**Product**
A radio-controlled, battery-electric tracked carrier with a flat load deck.

**Who needs it, and why**
Builders, stonemasons and machine movers shift heavy goods through doorways, over finished floors and across rough yards, where a forklift can't go.

**Load and size**
- Payload 1500 kg, with its centre up to 200 mm above the deck
- Flat deck of at least 950 x 600 mm, no higher than 510 mm
- Lashing with 50 mm straps
- Overall at most 1300 mm long and 780 mm wide
- Turns round in a 1.6 m passage
- At most 520 kg, for a light trailer

**Duty**
- At least 2.5 km/h on the level
- Laden slopes of 45° lengthwise and 30° sideways; holds still with the power off
- Up to 6 hours of stop-and-go work per charge
- Recharges overnight (10 h) from 110 to 230 V, through a standard IEC C13 lead

**Environment**
- Outdoors in rain and mud, IP67
- Leaves no marks on indoor floors

**Safety and service**
- An emergency stop on the machine that works without software; it also stops if the radio link is lost
- Isolator and small fuses reachable without tools, with the load on
- A dead machine can be towed

**Business**
- 150 a year
- Middle price: cost matters, but downtime costs the buyer more

**Maker**
A general machinery builder with cutting, forming, machining, welding, painting and assembly. Regular suppliers cover castings, forgings, gears, heat treatment, springs, plastics, rubber, extrusions, electronics and drive components.

# The design

**What the slopes ask for**

I take 465 kg for the machine, so laden it weighs 1965 kg x 9.81 = 19.3 kN. On 45° it pulls back with 13.6 kN, or 6.8 kN per track.

Turning on the spot is the other hard case. With friction 0.7 and 792 mm between end wheels, the resisting moment is 0.7 x 19.3 x 0.792 / 4 = 2.7 kN m. Over a gauge of 520 mm that is 5.1 kN per track.

**Wheelbase against tipping**

A stock rubber track of 180 mm width and 36 links of 72 mm, on 14-notch wheels, gives the 792 mm wheelbase. I take the machine's own centre at 230 mm height. With the load's centre at 658 mm, the combined centre is at (465 x 230 + 1500 x 658) / 1965 = 557 mm.

Lengthwise, the machine then tips at atan(396 / 557) = 35°. Standing on 45° would take a 1114 mm wheelbase, and 1508 mm overall. The length limit wins, and I carry the shortfall to the check. Drive, brakes and deck latch are still sized for 45°.

**Two drives that don't fit on one axis**

Motor, brake and encoder reach 250 mm inward from each mounting face, and the faces are 350 mm apart. Two coaxial drives would need 500 mm. I put them diagonally opposite, one at each end. Both sides then become the same pieces turned half round.

**Torque at the sprocket**

The track's cord runs at 160 mm radius, so the 45° climb needs 6.8 x 160 = 1090 N m per sprocket, and the turn about 825 N m. The drive is rated at 800 N m, with 1200 N m for short spells.

One planetary stage with a 12-tooth sun in a 108-tooth ring gives about 10:1, and some 200 N m from a 20 N m motor. Two stages sharing that ring give 69:1. The climb then asks the motor for 1090 / (69 x 0.9) = 17.6 N m. Its 5.3 kW at 3000 rpm is 16.9 N m, so steep climbs use its short-time peak.

The output planets' pins are held at both ends by plates screwed to the fixed spindle, and the ring gear turns with the sprocket. Two 120 x 150 mm angular contact bearings, back to back, carry the hub. Spindle and hub are sand-cast in ductile iron, then turned: 300 of each a year justify a pattern. Suns and planets are hobbed and case-hardened; the ring gear is shaped in 42CrMo4.

A spring-applied 25 N m brake on the motor's tail holds 25 x 69 = 1725 N m at the sprocket. For towing, the input sun is drawn out through the hole of the cover's centre plug. That also disconnects the brake, so the tracks must be chocked first.

**Rollers, idler and frame**

Two rollers a side stand between the end wheels. On a crest one roller can take half the laden weight, 9.6 kN, or 4.8 kN on each of its two bearings. Turning there adds 0.7 x 9.6 = 6.7 kN sideways, about 40 mm off the axle. One bearing then carries 4.8 + 6.7 x 40 / 91 = 7.7 kN radially with the side load on top. Together they count as 0.6 x 7.7 + 0.5 x 6.7 = 8.0 kN, which is past the static rating of a 6205, 7.8 kN. The heavier 6305 fits the same axle and has 11.6 kN. The side load alone is more than half of that, so the supplier must clear the bearing for both loads together.

In one driving direction the taut run passes round the idler, so both its strands can pull: 2 x 1200 / 0.160 = 15 kN. The recoil spring is preloaded to that, and yields 14 mm more when a stone gets into the track. An M20 screw sets the tension.

The track frame is 5 mm S355. A channel this deep can't be braked in one piece, so top and outer wall are folded, and the inner wall is welded on. The idler needs a slit in the top. Rails under the top stiffen the two halves, and a forked plate below and a tie round the spring join them again.

In a laden turn on the end wheels I estimate 290 MPa at the slit's root with the 5 mm top alone, where S355 should see no more than 355 / 1.5 = 237 MPa. So an 8 mm plate is welded on the top round the root. If only half its thickness counts, as it is held by its welds, that leaves 290 x 5 / (5 + 4) = 161 MPa.

**Hull and deck**

The hull is a welded box of laser-cut 5 mm plate, 320 mm wide, with a belly rolled up at both ends. Laser and brake need no tooling at 150 a year.

A towing lug on the belly alone would bend its 5 mm plate. The towing eye is therefore a 12 mm plate across each end of the hull, welded to the belly and to the edges of both sides. Half the laden weight bends it with 9.6 kN x 315 mm / 4 = 756 N m, or 130 MPa at the hole. Its tip stays behind the tread.

A hinged deck would have to be raised and propped for every look at the main fuse, with its hinge in the load path. I let it slide 275 mm on four acetal pads instead. They bear 14,700 N / (4 x 3016 mm²) = 1.2 MPa. Keepers under the deck hook below a fixed saddle plate. Slid back 160 mm, they come free and two people lift the deck off.

Two 40 x 40 x 3 tubes stiffen the deck. The overhang beyond the pads' centres gives 785 N m, or 84 MPa in the tubes alone. On 45° the latch takes 10.7 kN, which puts 69 MPa of shear in its 10 mm pin and bends it with 10.7 kN x (10 + 2 x 6) mm / 8 = 29 N m, or 300 MPa. Slots of 86 x 21 mm in the side skirts take the straps.

**Energy and heat**

Four 12 V, 55 Ah AGM blocks hold 2640 Wh. Lithium would be lighter, but the mass limit doesn't ask for it and the price does not allow it lightly. The blocks stand low between two bulkheads.

Each inverter sits on an aluminium plate against the hull's outer wall, opposite its motor's tail. The charger lies in thermal paste on bare hull steel.

**Cables and the stop loop**

Traction current runs in 35 mm² cable through a 250 A fuse, isolator and contactor. Two motors at 5.3 kW take 10,600 / 48 = 221 A before losses and about 260 A with them, which is just over the fuse's rating and so meant for short spells. Cables pass the bulkheads in grommets.

The stop button cuts the feed of the contactor and brake coils with one contact and their return with the other. The same loop passes through the receiver's stop relay. A wired pendant can take the receiver's place.

**Assembly and service**

- The hull is welded first, and the drive seats are bored in it afterwards.
- Inverters go in through the roof, and drives from outside.
- Sprockets, idlers and rollers follow, then electrics and covers.
- Saddle and deck come next. The endless tracks are levered on last, with the idlers drawn back.

Isolator and small fuses are behind a door with a thumb screw. To change batteries, the deck and the battery cover come off, and the blocks leave through a window in the saddle.

**Check against the brief**

- Payload 1500 kg: to be tested. The deck's tubes bear it with 84 MPa against 235 / 1.5 = 157, and the latch pin with 300 against 650 / 1.5 = 433. By the sums above so do the roller bearings, with 8.0 kN against 11.6, and the slit's root, with 161 MPa against 237. The supplier must still clear the bearings' side load, and strain gauges must confirm the root in a laden turn. The fatigue of the welds there has still to be worked out.
- Deck: met, at least 1040 x 644 mm flat, at 458 mm height.
- Straps: met, 50 mm straps pass the 86 x 21 mm slots.
- Overall size: met, 1186 mm over the tread, 1216 with both idlers fully out, and 700 mm wide, or 770 with the wider gauge.
- Passage: met, 1.38 m swept, 1.40 with both idlers fully out, and then 1.44 with the wider gauge.
- Mass: to be weighed. The pieces come to about 478 kg, and with cables and gear oil I allow 480 kg. That leaves 40 kg for the wider gauge and the inlet flap. The sums above take 465 kg, which changes the laden weight by less than 1%.
- Speed: met, 2.6 km/h at 3000 rpm and 2.9 at top speed.
- 45° laden: missed. Brake and latch suffice, but it tips at about 35° with the load centred. Nor is the torque shown to do: 1090 N m of the 1200 leaves out the tracks' own drag, which must be measured and added. Grip at 45° would also need a friction of 1.0. A tilt sensor, a chip on the control board, is to stop it well short of tipping and let it only back away. The angle must still be found by test. Would less slope do for the buyer?
- 30° sideways: missed as drawn. The tread's edge allows a centre at 336 / tan 30° = 582 mm, against 557. That leaves 1°, which a load 19 mm off centre uses up, so hull and gauge must grow by 70 mm, for some more mass: atan(371 / 557) = 34°. Drives, inverters, charger and cables have to be laid out anew for that.
- Holding without power: missed at 45°, where it tips or slips; the brakes themselves hold 1725 N m against 1090.
- Six hours: to be tested. At 80% discharge it allows at most 2112 / 6 = 352 W on average, which means long halts. Driven laden without a halt, I expect under two hours.
- Overnight charge: to be tested; 44 Ah / 7.5 A = 5.9 h, plus the final taper.
- C13 lead: met by the C14 inlet.
- IP67: missed for the whole machine. Motors and signal sockets have it; the C14 inlet doesn't, so it must be charged in the dry. A gasketed flap must seal it for driving. The hull's covers, switches and vents then need an immersion test. The charge lamp stands only 4 mm from the inlet, so the panel has to be laid out anew to make room for the flap's seal and clamp.
- Floor marks: met by non-marking rubber.
- Stop and radio loss: met by the circuit.
- Tool-free access: met by the thumb-screwed door, which opens below the deck.
- Towing: to be tested. The tracks run free once the input suns are out, and each end of the hull has an eye for a rigid bar with a 20 mm pin.
- Price: not costed.

One more weak spot: the belly clears the floor by only 45 mm, and will drag in soft ground. That stays open: a higher hull would lift the load too and tip sooner, so I must ask the buyer how soft the yards get.

The model has none of these yet, and all hold up its release:

- the tilt sensor's angle, and the buyer's answer on 45° and on soft ground
- wider gauge
- inlet flap

design.py (build123d, millimetres) builds the pieces and their assembly, and ends with product, the parts list, where each made piece names the folder of its shop programs. Its other words: bodies: what moves as one, the first standing still; joins: how the copies of a body hold; joints: a tree, each at 0 in the pose drawn; stops: copies that meet at the end of a range; couples: gears, screws, belts and cables; followers: pushed along until they touch; rolls: how it runs on the floor; springs: their two ends; cables: drawn only; order: each copy with the way it comes from, and how far; show: about six seconds of the product at work; along: threaded on before the wire is fixed; carries: the load of its use; yearly: how many are made in a year; spec: the ratings, loads, sizes and flows of such a product; drives: what moves each axis; tools: tool points with their payload; tolerances: datums, sizes and fits that matter, by piece. Part 1 of 4:

FILE: design.py
"""Radio-controlled tracked carrier, 1500 kg. Both sides are the same pieces turned half round, so the drives lie diagonally opposite."""
from functools import cache
from math import acos, atan2, cos, degrees, hypot, pi, radians, sin, tan

from build123d import *


# ---------------------------------------------------------------- running gear
TRACK_W, LINK_PITCH, LINKS = 180, 72, 36  # stock rubber track 180 x 72 x 36
NOTCHES, TREAD_ROWS, GAUGE = 14, 22, 520
WHEELBASE = (LINKS - NOTCHES) * LINK_PITCH / 2
WHEEL_R, BAND_T, TREAD_H = 150, 23, 24
AXLE_X, TRACK_Y, AXLE_Z = WHEELBASE / 2, GAUGE / 2, WHEEL_R + BAND_T + TREAD_H
CORD_R = NOTCHES * LINK_PITCH / (2 * pi)
LOOP = LINKS * LINK_PITCH
LUG_PHASE = 90 + 180 / NOTCHES  # the first lug on the wheel at -x
HORN_H = 33  # clears the hub's flange and the sprocket screws by 4
HORN_BASE, HORN_TIP, HORN_IN, HORN_OUT = 38, 20, 11, 31
BAR_H = 20.5  # drive bar between the horns; it seats on the notch's floor under load
WHEEL_T, NOTCH_W, NOTCH_FLOOR, NOTCH_DEPTH, NOTCH_R = 20, 48, 34, 21, 6
IDLER_HOLES, IDLER_HOLE_D, IDLER_HOLE_PCD = 6, 56, 190
ROLLER_X, ROLLER_D, ROLLER_W = (-112, 100), 116, 114
ROLLER_Z = AXLE_Z - WHEEL_R + ROLLER_D / 2

# ---------------------------------------------------------------- hull
PLATE, PLATE_R = 5, 12  # plate, and its outer bend radius
HULL_X, HULL_Y, FLOOR_Z, ROOF_Z = 510, 160, 45, 345
BELLY_R, KNEE_Z, KNEE_R, ROOF_R, SLOPE = 100, 262, 25, 15, 47
BAY_Y, SEAM_Z = HULL_Y - PLATE, FLOOR_Z + BELLY_R
ROOF_X = HULL_X - (ROOF_Z - KNEE_Z) / tan(radians(SLOPE))
BULKHEAD_X, GROMMET_D, GROMMET_Y, GROMMET_Z = 286, 50, 122, 304
SPONSON_X, SPONSON_Z = 250, (150, 285)
FRAME_W, FRAME_X, FRAME_Z, FRAME_NOSE = 132, (-185, 420), (79, 248), (325, 135)
FRAME_OUT, FRAME_IN = TRACK_Y + FRAME_W / 2, TRACK_Y - FRAME_W / 2
FRAME_ROOM = FRAME_W - 2 * PLATE
SHIM_T = 1  # on each side of a roller: its pack goes in with twice that play, and shims of 0.3 to 2 are picked to fill the coated frame
ROLLER_PACK = FRAME_ROOM - 2 * SHIM_T
ROLLER_BOLT_HOLE, WELD_NUT_HOLE, WELD_NUT_COLLAR = 16.5, 18.9, (16.8, 18.8, 1.8)  # the inner wall takes the centring collar of a DIN 929 M16 weld nut: bore, outside, height
WINDOW_X, WINDOW_Y, WINDOW_Z, WINDOW_R = (-124, 31), 250, 193, 10
IDLER_SLOT_X, IDLER_SLOT_W, IDLER_SLOT_R, END_PLATE_T = 170, 30, 14, 8
SLIT_PLATE = (180, 104, 8)  # on the frame's top, round the root of the idler's slit
FORK_T, FORK_Z, FORK_TIE_X, FORK_ROOT_X, FORK_END = 10, 126, 166, 204, 398  # a forked plate under the yoke and a tie round the spring join the frame's walls beside the idler
WEB_T, WEB_Z = 8, (85, 242)  # carries the frame's idler end into the bulkhead
PEDESTAL_X, PEDESTAL_T, PEDESTAL_R, PEDESTAL_FLANGE, PEDESTAL_Y = 250, 10, 35, 65, 145
TOW_T, TOW_Z, TOW_HOLE, TOW_HOLE_X, TOW_TIP = 12, 108, 22, 545, (568, 20)  # low enough for a fork and its pin to pass under the service door

# ---------------------------------------------------------------- covers
COVER_T, THIN_T = 3, 2
GASKET_T, FOAM_T = 4, 6.4  # the covers seat on the spacer heads of their rivet nuts, and squeeze 1/4 inch foam by 2.4, or 37%; their seats are straightened to 1 mm after welding
DOOR_GAP, DOOR_FOAM_T = 1.5, 2.4  # the door only keeps dirt off units that are sealed themselves
FOAM_Z, GASKET_INSET = (GASKET_T - FOAM_T) / 2, 0.5  # squeezed, the foam bulges to the cover's edge
NUT_HOLE, NUT_HEAD_D, NUT_L, NUT_MOUTH = 9, 13, 19.5, 7  # closed-end rivet nut M6
COVER_SCREW_L, LONG_SCREW_L, WASHER_T = 20, 25, 1.6  # the long ones pass the panel's washers, or the battery cover
HATCH_FROM, HATCH_TO, HATCH_Y, HATCH_R = 13, -266, 122, 30  # from the knee up the slope, to x on the roof
OPENING_X, OPENING_Y = 300, 100
HATCH_LOW_SCREWS = [(-48, 24), (48, 24)]
HATCH_TOP_SCREWS = [(-355, -111), (-355, 111), (-278, -65), (-278, 65)]
BOX_T, BOX_R, BOX_Y, BOX_Z, BOX_LEAN = 3, 7, 135, 396, 10
PANEL_X, PANEL_Z, PANEL_W, PANEL_H = 484, 335, 254, 110
PANEL_SCREWS = [(u, v) for u in (-116, 116) for v in (-45, 45)]
PANEL_OPENING, PANEL_BAND = (210, 76), 9
KEY_AT, STOP_AT, GAUGE_AT, SERVICE_AT, PILOT_AT, INLET_AT = (-83, 0), (-42, 0), (13, 0), (75, 22), (75, -4), (75, -25)
SWITCH_HOLE, INLET_PITCH = 22.3, 40  # IEC 60947-5-1 mounting hole; IEC 60320 C14 flange
FLAT_SEAL_T, SEATED = 1, 0.8  # the rubber washer under each unit that passes through hull or panel, free and squeezed
INLET_HOLES = [(INLET_AT[0] + s * INLET_PITCH / 2, INLET_AT[1]) for s in (-1, 1)]
LID_X, LID_W, LID_L, LID_R = 362, 246, 202, 25
LID_OPENING, LID_BAND = (158, 196), 10
LID_RIB, LID_RIB_PLAY, LID_RIB_R = 12, 4, 9  # a strip on edge under the lid, just inside the opening, holds its screwless back down
LID_SCREWS = [(358, -111), (358, 111), (452, -48), (452, 48)]
BAY_OPENING, BAY_COVER = (446, 244), (470, 310, PLATE)  # the cover is thick, as the pedestals leave no room for screws at its ends
BAY_SCREWS = [(x, y) for x in (-210, -70, 70, 210) for y in (-140, 140)]
LAMP, LAMP_PITCH, LAMP_Z, REAR_LAMP_Y = (108, 36, 20), 80, 197, -75
LAMP_HOLE, LAMP_LEAD, LAMP_LIP, LAMP_RING = 10, 4, (12, 1.5), 18  # an O-ring in the lamp's back closes the hole for its lead
SERVICE_Y, SERVICE_Z, SERVICE_BOX = 65, 194, (140, 94, 31)
DOOR_SCREW_Y, HINGE_X, HINGE_Y, HINGE_L, DOOR_SWING = 122, -534.5, -10.5, 84, 172
DOOR_X = -HULL_X - SERVICE_BOX[2] - DOOR_GAP
THUMB_WAIST, THUMB_THREAD = DOOR_GAP + THIN_T + NUT_MOUTH, 5.5  # the thumb screw's waist stays in the door's tapped hole
ISOLATOR_Y, PENDANT_Y, PENDANT_Z, FUSE_Y, FUSE_Z = 78, 32, 182, (21, 42), 213  # behind the door
GLAND_AT, GAS_VENT_AT, GLAND_HOLE = (-270, -138), (-270, 138), 12.5
ANTENNA_Y, ANTENNA_Z = -138, 240  # one on each end of the hull, clear of the deck

# ---------------------------------------------------------------- deck
DECK_L, DECK_W, DECK_Z, DECK_R = 1070, 668, 458, 12
END_SKIRT, SIDE_SKIRT, SKIRT_RETURN = 54, 57, 34
CORNER_GAP = 0.3  # the corners of deck, control box and service box are welded up after bending
SIDE_SLOT, SIDE_SLOT_PITCH, SIDE_SLOT_Z = (86, 21), 112, 429
END_SLOT_W, END_SLOT_Z = 260, 435
RELIEF_W, RELIEF_Z = (292, 252), 416  # lets the front skirt pass over the lid
DECK_SCREW_X, DECK_SCREW_Y, DECK_SINK_D = 282, (-65, 0, 65), 13.5
DECK_TRAVEL, UNDER_DECK = 275, DECK_Z - PLATE
STRIP, STRIP_X, STRIP_Y, STRIP_SCREW_X = (100, 34, 8), 197, 141, (-32, 32)  # four, over the pedestals
STRIP_WEAR = 2  # over the heads of its screws
SADDLE, SADDLE_BODY, SADDLE_NOTCH = (580, 254, 8), (500, 320), (140, 14)  # its ends pass the deck's slots; between them it is wider, with a notch in each side
SADDLE_TOP = UNDER_DECK - STRIP[2]
SADDLE_Z = SADDLE_TOP - SADDLE[2]
SADDLE_SCREWS = [(x, y) for x in (-200, 200) for y in (-105, 0, 105)]
STRIP_AT = [(x, y) for y in (-STRIP_Y, STRIP_Y) for x in (-STRIP_X, STRIP_X)]
PEDESTAL_HOLES, STRIP_HOLES = SADDLE_SCREWS[3:], [(x + u, y) for x, y in STRIP_AT for u in STRIP_SCREW_X]
BEAM, BEAM_WALL, BEAM_L, KEEPER, SLIDE_PLAY = 40, 3, 1040, (130, 20, 12), 1
BEAM_Y, BEAM_Z = SADDLE_BODY[1] / 2 + SLIDE_PLAY, UNDER_DECK - BEAM / 2
KEEPER_X, KEEPER_Z = 160, SADDLE_Z - SLIDE_PLAY  # slid back by KEEPER_X, two keepers stand in the notches and two past the saddle: the deck lifts off without tools
END_TIE = (400, 18, 6)  # backs the strip under each end slot, which holds the deck's overhanging sides apart
RIB_T, RIB_X = 5, (-400, -200, 200, 400)
STOP_BAR, STOP_BLOCK = (20, 160, 6), (25, 130, 6)  # the block spans the bar's three screws
STOP_BLOCK_X = (-DECK_SCREW_X + (STOP_BAR[0] + STOP_BLOCK[0]) / 2, DECK_SCREW_X - DECK_TRAVEL - (STOP_BAR[0] + STOP_BLOCK[0]) / 2)
SADDLE_WINDOWS, SADDLE_WINDOW_W = [(-180, STOP_BLOCK_X[1] - STOP_BLOCK[0] - 2.5), (STOP_BLOCK_X[1] + STOP_BLOCK[0] / 2, 180)], 240  # the batteries come out through the front one
LATCH_X, LATCH_Y, LATCH_T, LATCH_SWING, LUG_T = -340, -80, 10, 8, 6
LATCH_Z = SADDLE_Z + SADDLE[2] / 2  # the pull on the barb goes through the pivot
CATCH, CATCH_X, CATCH_PLAY = (18, 14), -263, 1.5  # the slot in the saddle
LATCH_SPRING_X, LATCH_SPRING_L, LATCH_SPRING = -70, 38, (1.4, 16, 6, 52)  # wire, outside, coils, free length
LATCH_DROP = UNDER_DECK - LATCH_Z
PLUNGER_L, BALL_D, BALL_STROKE, PLUNGER_Z = 30, 12, 4.5, SADDLE_TOP - 0.5  # ball plunger M20
PLUNGER_AT, DETENT_PAD = (-272, 100), (20, 28, 6)  # its ball rises behind a pad under the deck and keeps that open
DETENT_PAD_X = PLUNGER_AT[0] + DECK_TRAVEL - DETENT_PAD[0] / 2 - 5
TOE, TOE_DROP, SENSOR_GAP, SENSOR_L = (15, 18), 59, 1.5, 35  # the sensor faces a toe of the latch, and sees it only with the deck home and the barb in its slot
SENSOR_X, SENSOR_Z = LATCH_X + TOE[0] + SENSOR_GAP, LATCH_Z - TOE_DROP
BRACKET_X, BRACKET, SENSOR_NUT_T = -310, (42, 13, 24), 4  # its tab reaches so far to each side of the sensor, and is so high

# ---------------------------------------------------------------- tensioner
WALL_X, WALL_T, TAKE_UP, RECOIL = WINDOW_X[1], 20, 34, 14
SEAT_X, SEAT_T, SEAT_D, STEM_D, STEM_L, SEAT_CUP, STEM_THREAD = WALL_X + WALL_T + TAKE_UP, 7, 78, 49, 62, 5, 32
RECOIL_SPRING, SPRING_L = (17, 85, 4.75, 166.5), 140  # wire, outside, coils, free length; fitted length. Of 54SiCr6, peened and preset, with ground ends; its 15 kN hold twice the track's peak pull
SPRING_ROOM, FORK_TIE_MOUTH = 3.5, 80  # all round it, to the frame's top, rails, tie and roller; the tie is open above it
YOKE_X, YOKE_T, YOKE_PLATE_T, YOKE_GAP, YOKE_PLAY = SEAT_X + SEAT_T + SPRING_L, 15, 12, 90, 0.5
GUIDE, GUIDE_END = (228, 12), FRAME_X[1] - 2  # the bars under the yoke
RAIL, RAIL_NARROW = (298, 22, 12), (120, 13)  # the rails over the yoke lie against the frame's top and stiffen it past the slit; they narrow for the idler's hub
RAIL_Z = FRAME_Z[1] - PLATE - RAIL[2] / 2
YOKE_H = 2 * (RAIL_Z - RAIL[2] / 2 - YOKE_PLAY - AXLE_Z)
NOSE_X, NOSE_BORE = SEAT_X + SEAT_T + STEM_L + RECOIL, 36
NOSE_L = YOKE_X + YOKE_PLATE_T - NOSE_X
ADJUSTER_L, ADJUSTER_PITCH, STRETCH = 100, 2.5, 15
IDLER_HUB_D, IDLER_HUB_W = 84, 76
B6305, B6206, B71824 = (25, 62, 17), (30, 62, 16), (120, 150, 16)
TIGHT = 0.02  # N7 seats, for ball bearings with C3 clearance: the outer rings turn with their wheels

# ---------------------------------------------------------------- hub drive: z runs outward from its mounting face
RING_T, DRIVE_RING_D, SPIGOT_D = 15, 236, 170
MOUNT_Y = HULL_Y + RING_T
DRUM_D, DRUM_END, COVER_FACE_D = 184, 163, 154
SPROCKET_Z = TRACK_Y - WHEEL_T / 2 - MOUNT_Y
SPROCKET_SCREWS, SPROCKET_PCD, SPROCKET_PHASE = 9, 208, 14
PLUG_R, PLUG_ANGLE, PLUG_SEAT_D, PLUG_KEY = 54, 143, 26, 8
PLUG_D, PLUG_PITCH, PLUG_L, PLUG_HEAD, PLUG_RELIEF, PLUG_SOCKET = 24, 1.5, 9, 5.5, (21.7, 2.3), (6, 7.5)  # M24 x 1.5; the head stops on the floor of its seat, and an O-ring in it seals
PLUG_Z = DRUM_END - PLUG_HEAD
DATA_PLATE, DATA_PLATE_R, RIVET_PITCH = (30, 66, 0.8), 50, 56
RIVET_D, RIVET_L, RIVET_HEAD = 2, 6, (3.5, 1.3)  # ISO 8746 grooved pins hold it, in blind holes
MODULE, RING, SHIFT, BACKLASH = 1.5, 108, 0.3, 0.06
SUN = {"Output": 18, "Input": 12}  # the input sun passes the centre plug's hole: drawn out, it frees the track for towing
PLANET = {s: (RING - z) // 2 for s, z in SUN.items()}
ORBIT = {s: MODULE * (z + PLANET[s]) / 2 for s, z in SUN.items()}
RATIO = (1 + RING / SUN["Input"]) * (1 + RING / SUN["Output"]) - 1
SUN_D, PLANET_D = ({s: MODULE * (z + 2 + 2 * x) for s, z in gears.items()} for gears, x in ((SUN, SHIFT), (PLANET, -SHIFT)))
RING_TIP_D, RING_ROOT_D = MODULE * (RING - 2 - 2 * SHIFT), MODULE * (RING + 2.5 - 2 * SHIFT)
FOOT_T, MOUNT_PCD, ACCESS_D = 15, 204, 17  # the drive screws go in from outside, through the hub's flanges
LOCATOR_D, LOCATOR_HOLE, LOCATOR_DEPTH = 10, 10.2, 8  # a dowel lines the drive up with its threads
FLANGE_D, HUB_FLANGE_Z, JOINT_Z, PILOT_D, PILOT_RING_Z = 226, 53, 65, 166, 69
HUB_SEAL, SEAL_Z, MAZE = (130, 160, 16), 20, 1.5  # cassette seal, behind a labyrinth between the hub's nose and the spindle
SEAL_GRIP = 0.4  # seals are drawn that much into shaft and bore
BEARING_Z, SPACER_T, RETAINER_T, CARRIER_D = (36, 57), 3, 10, 131
SPINDLE_END = BEARING_Z[1] + B71824[2]
TEETH_Z, CARRIER_Z, CARRIER_T, COVER_Z, COVER_BORE, COVER_RING_Z = SPINDLE_END + RETAINER_T, 124, 9, 148, 168, 152
SNAP_BORE, SNAP_GROOVE, SNAP_Z = 170, (175, 4.15), 156  # DIN 472 groove; the cover's O-ring passes it untouched
PLANET_W, PLANET_PLAY, THRUST_T = {"Output": 30, "Input": 10}, 0.2, 1
STAGE_Z = {"Output": TEETH_Z, "Input": CARRIER_Z + CARRIER_T}
PIN_RACE = {s: w + 2 * (THRUST_T + PLANET_PLAY) for s, w in PLANET_W.items()}
CHEEK_Z, CHEEK_T, DOWEL_D, DOWEL_HOLE, DOWEL_DEPTH = TEETH_Z + PIN_RACE["Output"], 8, 12, 12.04, 15  # the output pins are held at both ends
POST_D, POST_BORE, POST_SINK_D, POST_THREAD = 25, 10.5, 22.5, 23
PIN_D, PIN_SHANK, PIN_NOSE, PIN_HOLE, PIN_HEAD_D, NEEDLE_D = 19.96, 18.03, 17.97, 18, 30, 26
PLANET_BORE, END_FLOAT = NEEDLE_D - TIGHT, 0.3  # the carrier floats between the carrier plate and the cover
SUN_FLOAT = 0.7  # the input sun's, each way: to the floor of the motor's socket, and to the centre plug's hardened end
SUN_SHAFT_D, SUN_HEX, SUN_SHAFT_Z, MOTOR_SHAFT_END, PULLER_L = 11, 9, 52, 70, 10
MOTOR_FACE, MOTOR_BACK, MOTOR_PILOT, BRAKE_L, ENCODER_L = -12, -180, 110, 50, 20
TAIL_D, TAIL_Z, BRAKE_HEX, BRAKE_HUB_L, KEY, STUB_D = 20, MOTOR_BACK - 2, 32, 20, (18, 6, 6), 12  # the motor's tail: DIN 6885 key, DIN 471 groove
CODE_WHEEL, CODE_WHEEL_Z = (30, 11), -8.5  # behind the brake; a set screw holds it on the motor's stub
RING_GROOVE = (2.8, 1.6)  # width and depth for an O-ring of 2

# ---------------------------------------------------------------- electrics
BATTERY, BATTERY_X, POLE_Y = (138, 229, 208), (-213.5, -69, 69, 213.5), 95  # AGM 12 V 55 Ah; the middle blocks lie against each other, and the tie rods pass beside them
TRAY_T, PAD = 6, (200, 22, 3)
TRAY_Z = FLOOR_Z + PLATE + TRAY_T
TRAY_Y = BATTERY[1] / 2 + PAD[2]
CLAMP, CLAMP_Z = (400, 150, 8), TRAY_Z + BATTERY[2]
SHELF_Z = CLAMP_Z + CLAMP[2]
TIE_RODS, TIE_ROD_L = [(x, y) for x in (sum(BATTERY_X[:2]) / 2, sum(BATTERY_X[2:]) / 2) for y in (-55, 55)], 230
GEAR_Y, GEAR_Z = 50, 300  # contactor and minus block on the rear bulkhead, clear of the batteries' way out; the receiver on its other face, under the hatch
FUSE_AT, FUSE_SHELF, FUSE_SHELF_Z = (416, 45), (60, BAY_Y), 290  # under the lid
GEAR_PITCH = 58
CHARGER, CHARGER_FLANGE, CHARGER_Z = (200, 98, 32), (240, 100, 4), 150  # laid in thermal paste on bare metal of the hull's left side, which carries its heat outside
CHARGER_STUDS = [(x, y) for x in (-111, 111) for y in (-35, 35)]
HEAT_PLATE, INVERTER = (134, 180, 8), (100, 170, 38)  # on the hull's side, facing the motor's tail
HEAT_PLATE_STUDS = [(x, y) for x in (-59, 59) for y in (-40, 40)]  # a driver reaches them through the drive's opening
INVERTER_SCREWS = [(x, y) for x in (-40, 40) for y in (-78, 78)]
BOARD, BOARD_X, BOARD_TRAY_Z, STANDOFF_L = (96, 156, 1.6), 338, 351, 8
BOARD_HOLES = [(x, y) for x in (-43, 43) for y in (-73, 0, 73)]
BOARD_TRAY_STUDS, EARTH_STUDS, PANEL_STUD, STUD_L = [(-60, 376), (60, 376)], [(400, 362), (425, 362)], (54, 0), 16
BOARD_PLUGS = {"right inverter": (-37, -61), "pendant": (-37, -46), "receiver": (-37, -30), "right brake": (-37, -14), "rear lamp": (-37, 14), "contactor": (-37, 29), "charger": (-37, 44), "deck": (-37, 58),
               "supply": (37, -61), "stop": (37, -46), "gauge": (37, -30), "front lamp": (37, -14), "left brake": (37, 14), "left inverter": (37, 30), "service": (37, 46)}


def polar(count, pcd, start=0):
    return [(pcd / 2 * cos(a), pcd / 2 * sin(a)) for a in (radians(start + 360 * k / count) for k in range(count))]


SPROCKET_HOLES = polar(SPROCKET_SCREWS, SPROCKET_PCD, SPROCKET_PHASE)
MOUNT_HOLES, LOCATOR_AT = polar(SPROCKET_SCREWS, MOUNT_PCD, SPROCKET_PHASE + 180 / SPROCKET_SCREWS), polar(1, MOUNT_PCD, SPROCKET_PHASE)
MOTOR_HOLES, BRAKE_HOLES, JOINT_HOLES = polar(4, 150, 45), polar(3, 96, 30), polar(3, SPROCKET_PCD, SPROCKET_PHASE + 9)
PLANET_AT, POST_AT, DOWEL_AT = {s: polar(3, 2 * r) for s, r in ORBIT.items()}, polar(3, 100, 60), polar(3, 96, 30)
PLUG_AT = [(0, 0), *polar(1, 2 * PLUG_R, PLUG_ANGLE)]
ENCODER_HOLES = polar(2, 50)
DATA_PLATE_AT, DATA_PLATE_HOLES = Rot(0, 0, PLUG_ANGLE) * Pos(-DATA_PLATE_R, 0), polar(2, RIVET_PITCH, 90)
RIVET_AT = [tuple((DATA_PLATE_AT * Pos(*p)).position)[:2] for p in DATA_PLATE_HOLES]

SLOPE_FACE = Plane((-HULL_X, 0, KNEE_Z), (0, -1, 0), (-sin(radians(SLOPE)), 0, cos(radians(SLOPE))))
PANEL_FACE = Plane((PANEL_X, 0, PANEL_Z), (0, 1, 0), (cos(radians(BOX_LEAN)), 0, sin(radians(BOX_LEAN))))
REAR_FACE = Plane((-HULL_X, 0, 0), (0, -1, 0), (-1, 0, 0))
UP = (Align.CENTER, Align.CENTER, Align.MIN)
DOWN = (Align.CENTER, Align.CENTER, Align.MAX)
CUT = Mode.SUBTRACT


# ================================================================ sketches
def outline(corners, plane=Plane.XY):
    """A face through corners (u, v) or (u, v, radius)."""
    area = sum(a[0] * b[1] - a[1] * b[0] for a, b in zip(corners, [*corners[1:], corners[0]]))
    with BuildSketch(plane) as sketch:
        Polygon(*[c[:2] for c in corners][::1 if area > 0 else -1], align=None)
        for u, v, r in (c for c in corners if len(c) > 2):
            fillet(sketch.vertices().sort_by_distance((u, v, 0))[0], r)
    return sketch.sketch


def folded(outside, t, plane):
    """The section of a folded sheet, from the corners and radii of its outer face."""
    ways = [(Vector(b[:2]) - Vector(a[:2])).normalized() for a, b in zip(outside, outside[1:])]
    hand = 1 if ways[0].cross(ways[1]).Z > 0 else -1
    inward = [Vector(-w.Y, w.X) * hand for w in ways]
    inside = []
    for c, a, b in zip(outside, [inward[0], *inward], [*inward, inward[-1]]):
        p = Vector(c[:2]) + (a + b) * t / (1 + a.dot(b))
        inside.append((p.X, p.Y, *[r - t for r in c[2:]]))
    return outline([*outside, *inside[::-1]], plane)


def circles(places, d, plane=Plane.XY):
    with BuildSketch(plane) as sketch:
        with Locations(*places):
            Circle(d / 2)
    return sketch.sketch


def oblong(size, r=0, at=(0, 0), plane=Plane.XY):
    with BuildSketch(plane) as sketch:
        with Locations(at):
            RectangleRounded(*size[:2], r) if r else Rectangle(*size[:2])
    return sketch.sketch


def hexagon(across, z=0):
    with BuildSketch(Plane.XY.offset(z)) as sketch:
        RegularPolygon(across / 2, 6, major_radius=False)
    return sketch.sketch


def chamfered(profile):
    """Radius and z of a turned profile, given as (diameter, z) or (diameter, z, chamfer)."""
    points = [Vector(p[0] / 2, p[1]) for p in profile]
    out = []
    for k, (p, given) in enumerate(zip(points, profile)):
        near = [points[k - 1], points[(k + 1) % len(points)]]
        out += [p + (q - p).normalized() * given[2] for q in near] if len(given) > 2 else [p]
    return [(round(p.X, 4), round(p.Y, 4)) for p in out]


def half_section(profile):
    return outline(chamfered(profile), Plane.XZ)


def sleeve(bore, d, z0, z1, edge=0.0):
    """The turned profile of a plain ring."""
    c = (edge,) if edge else ()
    return [(bore, z0), (d, z0, *c), (d, z1, *c), (bore, z1)]


def ring_groove(d, z):
    """The corners of an O-ring groove in the diameter d, about z."""
    w, depth = RING_GROOVE
    return [(d, z - w / 2), (d - 2 * depth, z - w / 2), (d - 2 * depth, z + w / 2), (d, z + w / 2)]


def teeth(count, shift, root_d, tip_d, backlash, z=0):
    """An involute gear of 20 degrees, with a tooth on +x."""
    pressure = radians(20)
    base = MODULE * count / 2 * cos(pressure)
    roll = lambda r: tan(acos(min(base / r, 1))) - acos(min(base / r, 1))
    half = lambda r: (pi / 2 + 2 * shift * tan(pressure) - backlash / MODULE) / count + tan(pressure) - pressure - roll(r)
    at = lambda r, a: (r * cos(a), r * sin(a))
    root, tip, step = root_d / 2, tip_d / 2, 2 * pi / count
    foot = max(root, base)
    flank = (foot, (2 * foot + tip) / 3, tip)
    with BuildSketch(Plane.XY.offset(z)) as sketch:
        with BuildLine() as line:
            edges = []
            for a in (k * step for k in range(count)):
                for way in (-1, 1):
                    edges.append(Edge.make_three_point_arc(*[at(r, a + way * half(r)) for r in flank]))
                    if foot > root:
                        edges.append(Edge.make_line(at(root, a + way * half(root)), at(foot, a + way * half(foot))))
                edges.append(Edge.make_line(at(tip, a - half(tip)), at(tip, a + half(tip))))
                edges.append(Edge.make_line(at(root, a + half(root)), at(root, a + step - half(root))))
            add(edges)
        make_face()
    return sketch.sketch


def sun_teeth(stage):
    return teeth(SUN[stage], SHIFT, SUN_D[stage] - 4.5 * MODULE, SUN_D[stage] + 0.1, BACKLASH)


def carrier_spline():
    """Takes the end of the output sun's teeth as a sliding spline."""
    return teeth(SUN["Output"], SHIFT, SUN_D["Output"] - 3.5 * MODULE, SUN_D["Output"] + 0.2, -0.02)


def ring_gaps(z=0):
    return teeth(RING, -SHIFT, RING_TIP_D, RING_ROOT_D, -BACKLASH, z)


def notched_rim(phase):
    """The outline of sprocket and idler, with a notch for each drive bar."""
    floor, flare = WHEEL_R - NOTCH_DEPTH, (NOTCH_W - NOTCH_FLOOR) / 2 / NOTCH_DEPTH
    mouth = NOTCH_W / 2 + 5 * flare
    notch = outline([(floor, -NOTCH_FLOOR / 2, NOTCH_R), (WHEEL_R + 5, -mouth), (WHEEL_R + 5, mouth), (floor, NOTCH_FLOOR / 2, NOTCH_R)])
    with BuildSketch() as sketch:
        Circle(WHEEL_R)
        with PolarLocations(0, NOTCHES, phase):
            add(notch, mode=CUT)
        fillet([v for v in sketch.vertices() if hypot(v.X, v.Y) > WHEEL_R - 0.1 and abs(v.Y) > 0.1], 4)
    return sketch.sketch


def lathed(profile):
    """A piece that is one revolved profile."""
    with BuildPart() as part:
        revolve(half_section(profile), Axis.Z)
    return part.part


# ================================================================ hull
HULL_TOP = [(-HULL_X, SEAM_Z), (-HULL_X, KNEE_Z, KNEE_R), (-ROOF_X, ROOF_Z, ROOF_R), (ROOF_X, ROOF_Z, ROOF_R), (HULL_X, KNEE_Z, KNEE_R), (HULL_X, SEAM_Z)]
REAR_LAMP_HOLES = [(-REAR_LAMP_Y, LAMP_Z + s * LAMP_PITCH / 2) for s in (-1, 1)]
FRONT_LAMP_HOLES = [(s * LAMP_PITCH / 2, LAMP_Z) for s in (-1, 1)]


def roof_patch(start, stop, half_width, lift, t, corner):
    """A sheet that lies lift above the hull's rear slope and roof, with round corners."""
    low, top = SLOPE_FACE.from_local_coords((0, start, lift + t)), ROOF_Z + lift + t
    crease = (-ROOF_X - (lift + t) * tan(radians(SLOPE / 2)), top, ROOF_R + lift + t)
    with BuildPart() as part:
        extrude(folded([(low.X, low.Z), crease, (stop, top)], t, Plane.XZ), half_width, both=True)
        across = [e for e in part.edges().filter_by(GeomType.LINE) if abs(e.length - t) < 0.01]
        across.sort(key=lambda e: e.center().X)
        fillet(across[:2] + across[-2:], corner)
    return part.part


def make_belly():
    with BuildPart() as part:
        with BuildSketch(Plane.XZ):
            with Locations((0, SEAM_Z)):
                SlotOverall(2 * HULL_X, 2 * BELLY_R)
                SlotOverall(2 * (HULL_X - PLATE), 2 * (BELLY_R - PLATE), mode=CUT)
                Rectangle(3 * HULL_X, 2 * BELLY_R, align=(Align.CENTER, Align.MIN), mode=CUT)
        extrude(amount=BAY_Y, both=True)
    return part.part


def make_hull_top():
    front = Plane.YZ.offset(HULL_X)
    with BuildPart() as part:
        extrude(folded(HULL_TOP, PLATE, Plane.XZ), BAY_Y, both=True)
        add(roof_patch(42, -OPENING_X, OPENING_Y, -8, 16, 12), mode=CUT)
        add(roof_patch(30, -OPENING_X, BOX_Y - 10, -8, 16, 6), rotation=(0, 0, 180), mode=CUT)
        roof = Plane.XY.offset(ROOF_Z)
        for sketch in (oblong(BAY_OPENING, 8, plane=roof), circles(BAY_SCREWS + HATCH_TOP_SCREWS, NUT_HOLE, roof), circles([GLAND_AT, GAS_VENT_AT], GLAND_HOLE, roof),
                       circles(HATCH_LOW_SCREWS, NUT_HOLE, SLOPE_FACE), circles(REAR_LAMP_HOLES, 4, REAR_FACE), circles(FRONT_LAMP_HOLES, 4, front),
                       circles([(-REAR_LAMP_Y, LAMP_Z)], LAMP_HOLE, REAR_FACE), circles([(0, LAMP_Z)], LAMP_HOLE, front),
                       circles([(-ISOLATOR_Y, SERVICE_Z), (-PENDANT_Y, PENDANT_Z)], SWITCH_HOLE, REAR_FACE), circles([(-y, FUSE_Z) for y in FUSE_Y], GLAND_HOLE, REAR_FACE),
                       circles([(-ANTENNA_Y, ANTENNA_Z)], GLAND_HOLE, REAR_FACE), circles([(ANTENNA_Y, ANTENNA_Z)], GLAND_HOLE, front)):
            extrude(sketch, -PLATE, mode=CUT)
    return part.part


def make_hull_side():
    with BuildPart() as part:
        extrude(outline([(-HULL_X, FLOOR_Z, BELLY_R), *HULL_TOP[1:-1], (HULL_X, FLOOR_Z, BELLY_R)]), PLATE)
        with Locations((-AXLE_X, AXLE_Z, PLATE)):
            Hole(SPIGOT_D / 2 + 1)
            with Locations(*MOUNT_HOLES):
                Hole(11 / 2)  # run-out for the tap
    return part.part


def make_bulkhead():
    """Closes the battery bay"""
    z0, z1, clip = FLOOR_Z + PLATE, ROOF_Z - PLATE, 8
    half = [(BAY_Y - clip, z0), (BAY_Y, z0 + clip), (BAY_Y, z1 - clip), (BAY_Y - clip, z1)]
    with BuildPart() as part:
        extrude(outline(half + [(-y, z) for y, z in half[::-1]]), PLATE)
        extrude(circles([(-GROMMET_Y, GROMMET_Z), (GROMMET_Y, GROMMET_Z)], GROMMET_D), PLATE, mode=CUT)
    return part.part


DRIVE_RING = [(SPIGOT_D, -RING_T, 0.5), (DRIVE_RING_D, -RING_T), (DRIVE_RING_D, 0), (SPIGOT_D, 0, 1)]


def make_drive_ring():
    with BuildPart() as part:
        revolve(half_section(DRIVE_RING), Axis.Z)
        extrude(circles(MOUNT_HOLES, 10), -RING_T, mode=CUT)  # M10
        extrude(circles(LOCATOR_AT, LOCATOR_HOLE), -LOCATOR_DEPTH - 1, mode=CUT)
    return part.part


def make_sponson():
    z0, z1 = SPONSON_Z
    with BuildPart() as part:
        extrude(folded([(-HULL_Y, z0), (-FRAME_IN, z0, PLATE_R), (-FRAME_IN, z1, PLATE_R), (-HULL_Y, z1)], PLATE, Plane.YZ), SPONSON_X, both=True)
    return part.part


def make_sponson_end():
    z0, z1, out = SPONSON_Z[0] - 6, SPONSON_Z[1] + 12, FRAME_IN
    with BuildPart() as part:
        extrude(outline([(-HULL_Y, z0), (-out, z0, 10), (-out, z1, 10), (-HULL_Y, z1)]), PLATE)
    return part.part


def make_frame_web():
    with BuildPart() as part:
        extrude(outline([(-HULL_Y, WEB_Z[0]), (-FRAME_IN, WEB_Z[0]), (-FRAME_IN, WEB_Z[1]), (-HULL_Y, WEB_Z[1])]), WEB_T / 2, both=True)
    return part.part


def frame_side(top, hole):
    """The outline that both walls of the track frame share, with the holes for the roller bolts."""
    (x0, x1), z0 = FRAME_X, FRAME_Z[0]
    with BuildSketch() as sketch:
        add(outline([(x0, z0), (FRAME_NOSE[0], z0, 20), (x1, FRAME_NOSE[1], 12), (x1, top), (x0, top)]))
        add(circles([(x, ROLLER_Z) for x in ROLLER_X], hole), mode=CUT)
    return sketch.sketch


def make_track_frame():
    """Top and outer wall. The inner wall is welded on, as a channel this deep can't be braked"""
    (x0, x1), (z0, z1), (w0, w1), top = FRAME_X, FRAME_Z, WINDOW_X, Plane.XY.offset(FRAME_Z[1])
    with BuildPart() as part:
        extrude(folded([(-FRAME_OUT, z0), (-FRAME_OUT, z1, PLATE_R), (-FRAME_IN, z1)], PLATE, Plane.YZ.offset(x0)), x1 - x0)
        extrude(Plane.XZ * frame_side(z1 + 1, ROLLER_BOLT_HOLE), 2 * FRAME_OUT, mode=Mode.INTERSECT)
        extrude(outline([(w0, WINDOW_Z, 5), (w1, WINDOW_Z, 5), (w1, z1), (w0, z1)], Plane.XZ.offset(FRAME_OUT)), -2 * PLATE_R, mode=CUT)
        extrude(outline([(w0, -FRAME_OUT), (w1, -FRAME_OUT), (w1, -WINDOW_Y, WINDOW_R), (w0, -WINDOW_Y, WINDOW_R)], top), -PLATE, mode=CUT)
        extrude(oblong((2 * (x1 - IDLER_SLOT_X), IDLER_SLOT_W), IDLER_SLOT_R, (x1, -TRACK_Y), top), -PLATE, mode=CUT)
        extrude(oblong((5, 94), 2, (WALL_X + WALL_T / 2, -TRACK_Y), top), -PLATE, mode=CUT)  # slot for the cross wall's weld
    return part.part


def make_frame_wall():
    with BuildPart() as part:
        extrude(frame_side(FRAME_Z[1] - PLATE, WELD_NUT_HOLE), PLATE)
    return part.part


def make_frame_end():
    (z0, z1), y, gap, high = FRAME_Z, FRAME_W / 2, HORN_OUT + 4, FRAME_Z[0] + 10
    with BuildPart() as part:
        extrude(outline([(-y, z0), (-gap, z0), (-gap, high, 5), (gap, high, 5), (gap, z0), (y, z0), (y, z1, 3), (-y, z1, PLATE_R)]), END_PLATE_T)
    return part.part


def make_cross_wall():
    y, top, clip = FRAME_ROOM / 2, FRAME_Z[1] - PLATE - AXLE_Z, 8
    with BuildPart() as part:
        extrude(outline([(-y, -50), (y, -50), (y, top - clip), (y - clip, top), (clip - y, top), (-y, top - clip)]), WALL_T)
        Hole(20 / 2)  # M20
    return part.part


def make_guide_bar():
    with BuildPart() as part:
        Box(GUIDE[0], GUIDE[1], GUIDE[1])
    return part.part


def make_guide_rail():
    (length, wide, t), (nose, narrow) = RAIL, RAIL_NARROW
    with BuildPart() as part:
        extrude(outline([(0, 0), (0, narrow), (-nose, narrow, 20), (-nose - 2 * wide, wide, 20), (-length, wide, 3), (-length, 0)]), t / 2, both=True)
    return part.part


def make_fork_plate():
    """Gives each half of the frame a lower flange, and ties them behind the idler. It narrows toward its tips, so dirt falls through."""
    y, slot, waist, tip = FRAME_ROOM / 2, IDLER_SLOT_W / 2 + 3, FORK_ROOT_X + 85, 14
    half = [(FORK_TIE_X, y), (FORK_END, y), (FORK_END, y - tip, 5), (waist, slot, 40), (FORK_ROOT_X, slot, slot - 2)]
    with BuildPart() as part:
        extrude(outline(half + [(p[0], -p[1], *p[2:]) for p in half[::-1]]), FORK_T)
    return part.part


def make_fork_tie():
    """Stands on the fork plate under the root of the slit, and reaches up round the spring to both rails."""
    y, low, high, clip = FRAME_ROOM / 2, FORK_Z + FORK_T - AXLE_Z, RAIL_Z - RAIL[2] / 2 - AXLE_Z, 6
    with BuildPart() as part:
        extrude(outline([(clip - y, low), (y - clip, low), (y, low + clip), (y, high), (-y, high), (-y, low + clip)]), FORK_T)
        Hole(RECOIL_SPRING[1] / 2 + SPRING_ROOM)
        extrude(oblong((FORK_TIE_MOUTH, 2 * high), at=(0, high)), FORK_T, mode=CUT)
    return part.part


def make_slit_plate():
    """Thickens the frame's top where the idler's slit ends."""
    length, _, t = SLIT_PLATE
    with BuildPart() as part:
        extrude(oblong(SLIT_PLATE, 20), t)
        extrude(oblong((length, IDLER_SLOT_W), IDLER_SLOT_R, (length / 2, 0)), t, mode=CUT)
    return part.part


def make_towing_eye():
    """Reaches across the hull's end to the edges of both sides. Its back is ground to the belly's curve, and its tip stays behind the tread."""
    low = Plane.XY.offset(TOW_Z)
    half = [(HULL_X - 20, HULL_Y), (HULL_X + 15, HULL_Y), (*TOW_TIP, 12)]
    with BuildPart() as part:
        extrude(outline(half + [(p[0], -p[1], *p[2:]) for p in half[::-1]], low), TOW_T)
        extrude(circles([(TOW_HOLE_X, 0)], TOW_HOLE, low), TOW_T, mode=CUT)
        extrude(circles([(HULL_X - BELLY_R, SEAM_Z)], 2 * BELLY_R, Plane.XZ), 2 * HULL_Y, both=True, mode=CUT)
    return part.part


def make_pedestal():
    """Carries the saddle across to the hull's sides."""
    half = [(HULL_Y, ROOF_Z), (HULL_Y, ROOF_Z + 12), (PEDESTAL_Y, ROOF_Z + 40), (PEDESTAL_Y, SADDLE_Z + 1)]
    with BuildPart() as part:
        extrude(folded([(PEDESTAL_X, ROOF_Z), (PEDESTAL_X, SADDLE_Z, PEDESTAL_R), (PEDESTAL_X - PEDESTAL_FLANGE, SADDLE_Z)], PEDESTAL_T, Plane.XZ), HULL_Y, both=True)
        extrude(outline(half + [(-y, z) for y, z in half[::-1]], Plane.YZ), 2 * PEDESTAL_X, mode=Mode.INTERSECT)
        extrude(circles(PEDESTAL_HOLES, 8, Plane.XY.offset(SADDLE_Z)), -PEDESTAL_T, mode=CUT)
    return part.part


def make_control_box():
    lean, slope = tan(radians(BOX_LEAN)), tan(radians(SLOPE))
    front_x = lambda z: PANEL_X + (PANEL_Z - z) * lean
    foot = PANEL_FACE.from_local_coords((0, -52.5, 0))
    flat_end = front_x(BOX_Z) - BOX_R * tan(radians(45 - BOX_LEAN / 2))
    shoulder, back = BOX_Z - BOX_R, BOX_T + CORNER_GAP
    toe = 285
    side = [(PEDESTAL_X, ROOF_Z), (ROOF_X, ROOF_Z), (ROOF_X + (ROOF_Z - toe) / slope, toe), (front_x(toe + 4) - back, toe + 4), (front_x(shoulder) - back, shoulder), (PEDESTAL_X, shoulder)]
    with BuildPart() as part:
        extrude(folded([(-BOX_Y, shoulder - 5), (-BOX_Y, BOX_Z, BOX_R), (BOX_Y, BOX_Z, BOX_R), (BOX_Y, shoulder - 5)], BOX_T, Plane.YZ.offset(PEDESTAL_X)), flat_end - PEDESTAL_X)
        extrude(folded([(flat_end - 5, BOX_Z), (front_x(BOX_Z), BOX_Z, BOX_R), (foot.X, foot.Z)], BOX_T, Plane.XZ), BOX_Y - BOX_R, both=True)
        for y in (BOX_Y - BOX_T, -BOX_Y):
            extrude(outline(side, Plane.XZ.offset(y)), BOX_T)
        extrude(oblong((2 * (BOX_Y - back), 107), 0, (0, 1), PANEL_FACE), -BOX_T)
        top = Plane.XY.offset(BOX_Z)
        for sketch in (oblong(LID_OPENING, 12, (LID_X - 1, 0), top), circles(LID_SCREWS, NUT_HOLE, top), oblong(PANEL_OPENING, 6, plane=PANEL_FACE), circles(PANEL_SCREWS, NUT_HOLE, PANEL_FACE)):
            extrude(sketch, -BOX_T, mode=CUT)
    return part.part


def make_service_box():
    (w, h, deep), t, r = SERVICE_BOX, THIN_T, 2 * THIN_T
    with BuildPart() as part:
        for wide, long, plane, turn in ((w, h, Plane.XZ, 0), (h, w, Plane.YZ, 90)):
            extrude(folded([(-wide / 2, 0), (-wide / 2, deep, r), (wide / 2, deep, r), (wide / 2, 0)], t, plane), long / 2 - r, both=True)
            with PolarLocations((wide - t) / 2, 2, turn):
                Box(t, long - 2 * (t + CORNER_GAP), deep - r, align=UP)
        face = Plane.XY.offset(deep)
        extrude(oblong((w - 42, h - 30), 6, (6, 0), face), -t, mode=CUT)
        extrude(circles([(SERVICE_Y - DOOR_SCREW_Y, 0)], NUT_HOLE, face), -t, mode=CUT)
    return part.part

def make_battery_tray():
    y, z, length, r = TRAY_Y + TRAY_T, FLOOR_Z + PLATE, 2 * BULKHEAD_X - 24, 2 * TRAY_T
    with BuildPart() as part:
        extrude(folded([(-y, z + 36), (-y, z, r), (y, z, r), (y, z + 36)], TRAY_T, Plane.YZ), length / 2, both=True)
        floor = Plane.XY.offset(z)
        for x in BATTERY_X:
            extrude(oblong((86, 180), 15, (x, 0), floor), TRAY_T, mode=CUT)
        extrude(circles(TIE_RODS, 5, floor), TRAY_T, mode=CUT)
    return part.part


# ================================================================ covers
def hatch_layer(lift, t, hole, inset=0.0):
    with BuildPart() as part:
        add(roof_patch(HATCH_FROM + inset, HATCH_TO - inset, HATCH_Y - inset, lift, t, HATCH_R - inset))
        extrude(circles(HATCH_LOW_SCREWS, hole, SLOPE_FACE), 10, both=True, mode=CUT)
        extrude(circles(HATCH_TOP_SCREWS, hole, Plane.XY.offset(ROOF_Z)), 10, both=True, mode=CUT)
    return part.part


def make_hatch():
    return hatch_layer(GASKET_T, COVER_T, 7.5)


def make_hatch_gasket():
    with BuildPart() as part:
        add(hatch_layer(FOAM_Z, FOAM_T, NUT_HEAD_D, GASKET_INSET))
        add(roof_patch(42, -OPENING_X, OPENING_Y, -8, 16, 12), mode=CUT)
    return part.part


def flat_cover(face, screws, t=COVER_T, hole=7):
    with BuildPart() as part:
        extrude(face, t)
        extrude(circles(screws, hole), t, mode=CUT)
    return part.part


def gasket(face, opening, screws=(), t=FOAM_T):
    """Drawn at its free thickness, so that it reaches into seat and cover by its squeeze."""
    with BuildSketch() as edge:
        add(face)
        offset(amount=-GASKET_INSET)
    with BuildPart() as part:
        extrude(edge.sketch, t)
        extrude(opening, t, mode=CUT)
        if screws:
            extrude(circles(screws, NUT_HEAD_D), t, mode=CUT)
    return part.part


def make_lid():
    return flat_cover(oblong((LID_L, LID_W), LID_R, (LID_X, 0)), LID_SCREWS)


def make_lid_rib():
    x, y = (size / 2 - LID_RIB_PLAY for size in LID_OPENING)
    with BuildPart() as part:
        extrude(folded([(x - LID_RIB_R, -y), (-x, -y, LID_RIB_R), (-x, y, LID_RIB_R), (x - LID_RIB_R, y)], COVER_T, Plane.XY), LID_RIB)
    return part.part


def make_lid_gasket():
    """Narrow at the back, where the lid has no screw."""
    back, front = LID_X - LID_L / 2 + LID_BAND, LID_X + LID_OPENING[0] / 2
    return gasket(oblong((LID_L, LID_W), LID_R, (LID_X, 0)), oblong((front - back, LID_OPENING[1]), 12, ((front + back) / 2, 0)), LID_SCREWS)


def make_panel():
    with BuildPart() as part:
        add(flat_cover(oblong((PANEL_W, PANEL_H), 8), PANEL_SCREWS))
        for sketch in (circles([KEY_AT, STOP_AT, SERVICE_AT], SWITCH_HOLE), circles([GAUGE_AT], 52.5), circles([PILOT_AT], 8.2), oblong((27.5, 20), 2, INLET_AT), circles(INLET_HOLES, 3)):
            extrude(sketch, COVER_T, mode=CUT)
    return part.part


def make_panel_gasket():
    return gasket(oblong((PANEL_W, PANEL_H), 8), oblong((PANEL_OPENING[0], PANEL_H - 2 * PANEL_BAND), 8), PANEL_SCREWS)


def make_battery_cover():
    with BuildPart() as part:
        add(flat_cover(oblong(BAY_COVER, 12), BAY_SCREWS, BAY_COVER[2]))
        Hole(GLAND_HOLE / 2)  # breather
    return part.part


def make_battery_gasket():
    return gasket(oblong(BAY_COVER, 12), oblong(BAY_OPENING, 8), BAY_SCREWS)


def make_door():
    return flat_cover(oblong((SERVICE_BOX[0] + 8, SERVICE_BOX[1] - 2), 5, (3, 0)), [(SERVICE_Y - DOOR_SCREW_Y, 0)], THIN_T, 6)  # M6


def make_door_gasket():
    w, h, _ = SERVICE_BOX
    return gasket(oblong((w - 24, h - 8), 4, (8, 0)), oblong((w - 42, h - 30), 6, (6, 0)), t=DOOR_FOAM_T)


# ================================================================ deck
DECK_SCREWS = [(x, y) for x in (-DECK_SCREW_X, DECK_SCREW_X) for y in DECK_SCREW_Y]


def make_deck():
    x, y, low, edge = DECK_L / 2, DECK_W / 2, DECK_Z - SIDE_SKIRT, PLATE + CORNER_GAP
    side = [(y - SKIRT_RETURN, low), (y, low, DECK_R), (y, DECK_Z, DECK_R)]
    with BuildPart() as part:
        extrude(folded(side + [(-p[0], *p[1:]) for p in side[::-1]], PLATE, Plane.YZ), x - DECK_R, both=True)
        extrude(folded([(-x, DECK_Z - END_SKIRT), (-x, DECK_Z, DECK_R), (x, DECK_Z, DECK_R), (x, DECK_Z - END_SKIRT)], PLATE, Plane.XZ), y - DECK_R, both=True)
        with Locations((0, 0, DECK_Z - DECK_R)):  # the skirts run on to the corners
            with GridLocations(0, DECK_W - PLATE, 1, 2):
                Box(DECK_L - 2 * edge, PLATE, SIDE_SKIRT - 2 * DECK_R, align=DOWN)
            with GridLocations(DECK_L - PLATE, 0, 2, 1):
                Box(PLATE, DECK_W - 2 * edge, END_SKIRT - DECK_R, align=DOWN)
        with BuildSketch(Plane.XZ):
            with Locations((0, SIDE_SLOT_Z)), GridLocations(SIDE_SLOT_PITCH, 0, 3, 1):
                SlotOverall(*SIDE_SLOT)
        extrude(amount=y, both=True, mode=CUT)
        with Locations((0, 0, END_SLOT_Z)), GridLocations(DECK_L - DECK_R - 3, 0, 2, 1):
            Box(DECK_R + 3, END_SLOT_W, DECK_Z - END_SLOT_Z, align=UP, mode=CUT)
        relief = [(RELIEF_W[0] / 2, DECK_Z - END_SKIRT), (RELIEF_W[1] / 2, RELIEF_Z)]
        extrude(outline(relief + [(-u, v) for u, v in relief[::-1]], Plane.YZ.offset(x)), -PLATE, mode=CUT)
        with Locations(*[(*p, DECK_Z) for p in DECK_SCREWS]):
            CounterSinkHole(6.6 / 2, DECK_SINK_D / 2, PLATE, 90)
    return part.part


def make_deck_beam():
    with BuildPart() as part:
        extrude(oblong((BEAM, BEAM), 2 * BEAM_WALL, plane=Plane.YZ), BEAM_L / 2, both=True)
        extrude(oblong((BEAM - 2 * BEAM_WALL, BEAM - 2 * BEAM_WALL), BEAM_WALL, plane=Plane.YZ), BEAM_L / 2, both=True, mode=CUT)
    return part.part


def make_keeper():
    """Hooks under the saddle's edge, with a lead-in at each end."""
    length, high, t = KEEPER
    half = [(length / 2, -high), (length / 2, -4), (length / 2 - 10, 0)]
    with BuildPart() as part:
        extrude(outline(half + [(-x, z) for x, z in half[::-1]]), t)
    return part.part


def make_end_tie():
    with BuildPart() as part:
        extrude(oblong(END_TIE, 3), END_TIE[2])
    return part.part


def make_detent_pad():
    with BuildPart() as part:
        extrude(oblong(DETENT_PAD, 2), DETENT_PAD[2])
    return part.part


def make_sensor_bracket():
    inboard, outboard, high = BRACKET
    with BuildPart() as part:
        extrude(folded([(-PEDESTAL_X - BRACKET_X, inboard), (0, inboard, PLATE_R), (0, -outboard)], PLATE, Plane.XY), high / 2, both=True)
        extrude(circles([(0, 0)], GLAND_HOLE, Plane.YZ), PLATE, mode=CUT)
    return part.part


def make_deck_rib():
    y0, y1, clip = BEAM_Y + BEAM, DECK_W / 2 - PLATE, 9
    with BuildPart() as part:
        extrude(outline([(y0, 0), (y1 - clip, 0), (y1, -clip), (y1, 5 - BEAM), (y1 - 5, -BEAM), (y0, -BEAM)]), RIB_T / 2, both=True)
    return part.part


def make_stop_bar():
    with BuildPart() as part:
        extrude(oblong(STOP_BAR, 2), STOP_BAR[2])
        extrude(circles([(0, y) for y in DECK_SCREW_Y], 6), STOP_BAR[2], mode=CUT)
    return part.part


def make_stop_block():
    with BuildPart() as part:
        extrude(oblong(STOP_BLOCK, 2), STOP_BLOCK[2])
    return part.part


def make_saddle():
    with BuildPart() as part:
        Box(*SADDLE, align=UP)
        chamfer(part.edges().filter_by(Axis.Z), 15)
        extrude(oblong(SADDLE_BODY, 3), SADDLE[2])
        for y in (-SADDLE_BODY[1] / 2, SADDLE_BODY[1] / 2):
            extrude(oblong((SADDLE_NOTCH[0], 2 * SADDLE_NOTCH[1]), 4, (0, y)), SADDLE[2], mode=CUT)
        for x0, x1 in SADDLE_WINDOWS:
            extrude(oblong((x1 - x0, SADDLE_WINDOW_W), 8, ((x0 + x1) / 2, 0)), SADDLE[2], mode=CUT)
        with Locations(*[(*p, SADDLE[2]) for p in SADDLE_SCREWS]):
            CounterSinkHole(9 / 2, 18 / 2, SADDLE[2], 90)
        extrude(circles(STRIP_HOLES, 5), SADDLE[2], mode=CUT)
        extrude(oblong(CATCH, 1, (CATCH_X, LATCH_Y)), SADDLE[2], mode=CUT)
        extrude(circles([PLUNGER_AT], 20), SADDLE[2], mode=CUT)  # M20
    return part.part


STRIP_SINK_D = 11.2 + 2 * STRIP_WEAR


def make_wear_strip():
    with BuildPart() as part:
        extrude(oblong(STRIP, 5), STRIP[2])
        with Locations(*[(x, 0, STRIP[2]) for x in STRIP_SCREW_X]):
            CounterSinkHole(5.5 / 2, STRIP_SINK_D / 2, STRIP[2], 90)
    return part.part


def make_latch():
    """Its barb stands in the saddle's slot and holds 1500 kg on 45 degrees; lifting the handle frees it. A heel meets the deck at each end of its swing."""
    hook, swing = CATCH_X - CATCH[0] / 2 + CATCH_PLAY - LATCH_X, radians(LATCH_SWING)
    heel, seat, low = (LATCH_DROP - 34 * sin(swing)) / cos(swing), LATCH_SPRING_X, LATCH_DROP - LATCH_SPRING_L
    handle = [(seat - 12, -56, 8), (-93, -68, 8), (-134, -68, 2), (-134, -78, 2), (-88, -78, 12)]
    toe = [(-30, -30, 12), (TOE[0] - TOE[1], -30, 8), (TOE[0] - TOE[1], -TOE_DROP - 9, 4), (TOE[0], -TOE_DROP - 9, 2), (TOE[0], -30, 8)]
    barb = [(hook + 15.5, -30, 8), (hook + 15.5, -7), (hook + 2.5, 3), (hook, 3), (hook, -6, 1), (42, -6, 5)]
    eye = [(42, LATCH_DROP), (30, LATCH_DROP), (22, 10.5), (-6, 10.5), (-26, heel), (-34, heel)]
    tab = [(-46, low, 5), (seat + 3.5, low), (seat + 3.5, low + 8), (seat - 3.5, low + 8), (seat - 3.5, low), (seat - 12, low)]
    with BuildPart() as part:
        extrude(outline(handle + toe + barb + eye + tab), LATCH_T / 2, both=True)
        Hole(10.2 / 2)
    return part.part


def make_latch_lug():
    with BuildPart() as part:
        extrude(outline([(-56, LATCH_DROP), (-56, 4), (-14, -15, 10), (14, -15, 10), (30, 4), (30, LATCH_DROP)]), LUG_T)
        Hole(10.2 / 2)
    return part.part


LATCH_GRIP = LATCH_T + 1 + 2 * LUG_T + 0.5
LATCH_PIN = [(0, 3), (16, 3, 0.5), (16, 0), (9.95, 0), (9.95, -LATCH_GRIP), (8, -LATCH_GRIP), (8, -LATCH_GRIP - 1.1), (9.95, -LATCH_GRIP - 1.1), (9.95, -LATCH_GRIP - 4.5, 0.8), (0, -LATCH_GRIP - 4.5)]
SPRING_PEG = [(0, 0), (12, 0, 1), (12, 10, 1), (0, 10)]


def make_latch_pin():
    return lathed(LATCH_PIN)


def make_spring_peg():
    return lathed(SPRING_PEG)


def make_latch_spring():
    wire, d = LATCH_SPRING[:2]
    return lathed(sleeve(d - 2 * wire, d, 0, LATCH_SPRING_L))


# ================================================================ running gear
def on_track(s):
    """The place on the band's inner face that lies s along the loop from the middle of the top run; its z points out of the loop."""
    s, arc = (s + AXLE_X) % LOOP, pi * CORD_R
    half, s = divmod(s, WHEELBASE + arc)
    turn = degrees(max(s - WHEELBASE, 0) / CORD_R)
    return Rot(0, 180 * half, 0) * Pos(min(s, WHEELBASE) - AXLE_X, 0, 0) * Rot(0, turn, 0) * Pos(0, 0, WHEEL_R)


def tread_block():
    """Half a row of tread: a double arrowhead with three sipes."""
    ribs, lead, trail = (3, 23, 40, 57, 76), (22, 38, 24, 38, 22), (33, 20, 35, 20, 33)
    sunk, flare = 8, 0.35

    def layer(z):
        grow = (TREAD_H - z) * flare
        edge = ribs[-1] + (TREAD_H - z) * 0.42
        rows = [*zip(ribs, lead, trail)][:-1]
        beyond = (edge - ribs[-2]) / (ribs[-1] - ribs[-2])
        rows.append((edge, lead[-2] + (lead[-1] - lead[-2]) * beyond, trail[-2] + (trail[-1] - trail[-2]) * beyond))
        return outline([(-a - grow, v) for v, a, b in rows] + [(b + grow, v) for v, a, b in rows[::-1]], Plane.XY.offset(z))

    with BuildPart() as part:
        loft([layer(-sunk), layer(TREAD_H)], ruled=True)
        crown = [(-60, -sunk), (60, -sunk), (60, TREAD_H - 12), (22, TREAD_H), (-22, TREAD_H), (-60, TREAD_H - 12)]
        extrude(outline(crown, Plane.XZ), -TRACK_W, mode=Mode.INTERSECT)
        with Locations(*[(0, v, TREAD_H - 3) for v in ribs[1:-1]]):
            Box(100, 1.5, 4, align=UP, mode=CUT)
    return part.part


def track_lug():
    """Two guide horns, and between them the bar that the sprocket drives."""
    taper = (HORN_BASE - HORN_TIP) / 2 / HORN_H
    half = [(0, -BAR_H), (HORN_IN, -BAR_H), (HORN_IN + 2, -HORN_H), (HORN_OUT - 5, -HORN_H), (HORN_OUT, 2)]
    with BuildPart() as part:
        extrude(outline([(-HORN_TIP / 2, -HORN_H, 3), (HORN_TIP / 2, -HORN_H, 3), (HORN_BASE / 2 + 2 * taper, 2), (-HORN_BASE / 2 - 2 * taper, 2)], Plane.XZ), HORN_OUT, both=True)
        extrude(outline(half[1:] + [(-y, z) for y, z in half[:0:-1]], Plane.YZ), HORN_BASE, both=True, mode=Mode.INTERSECT)
    return part.part
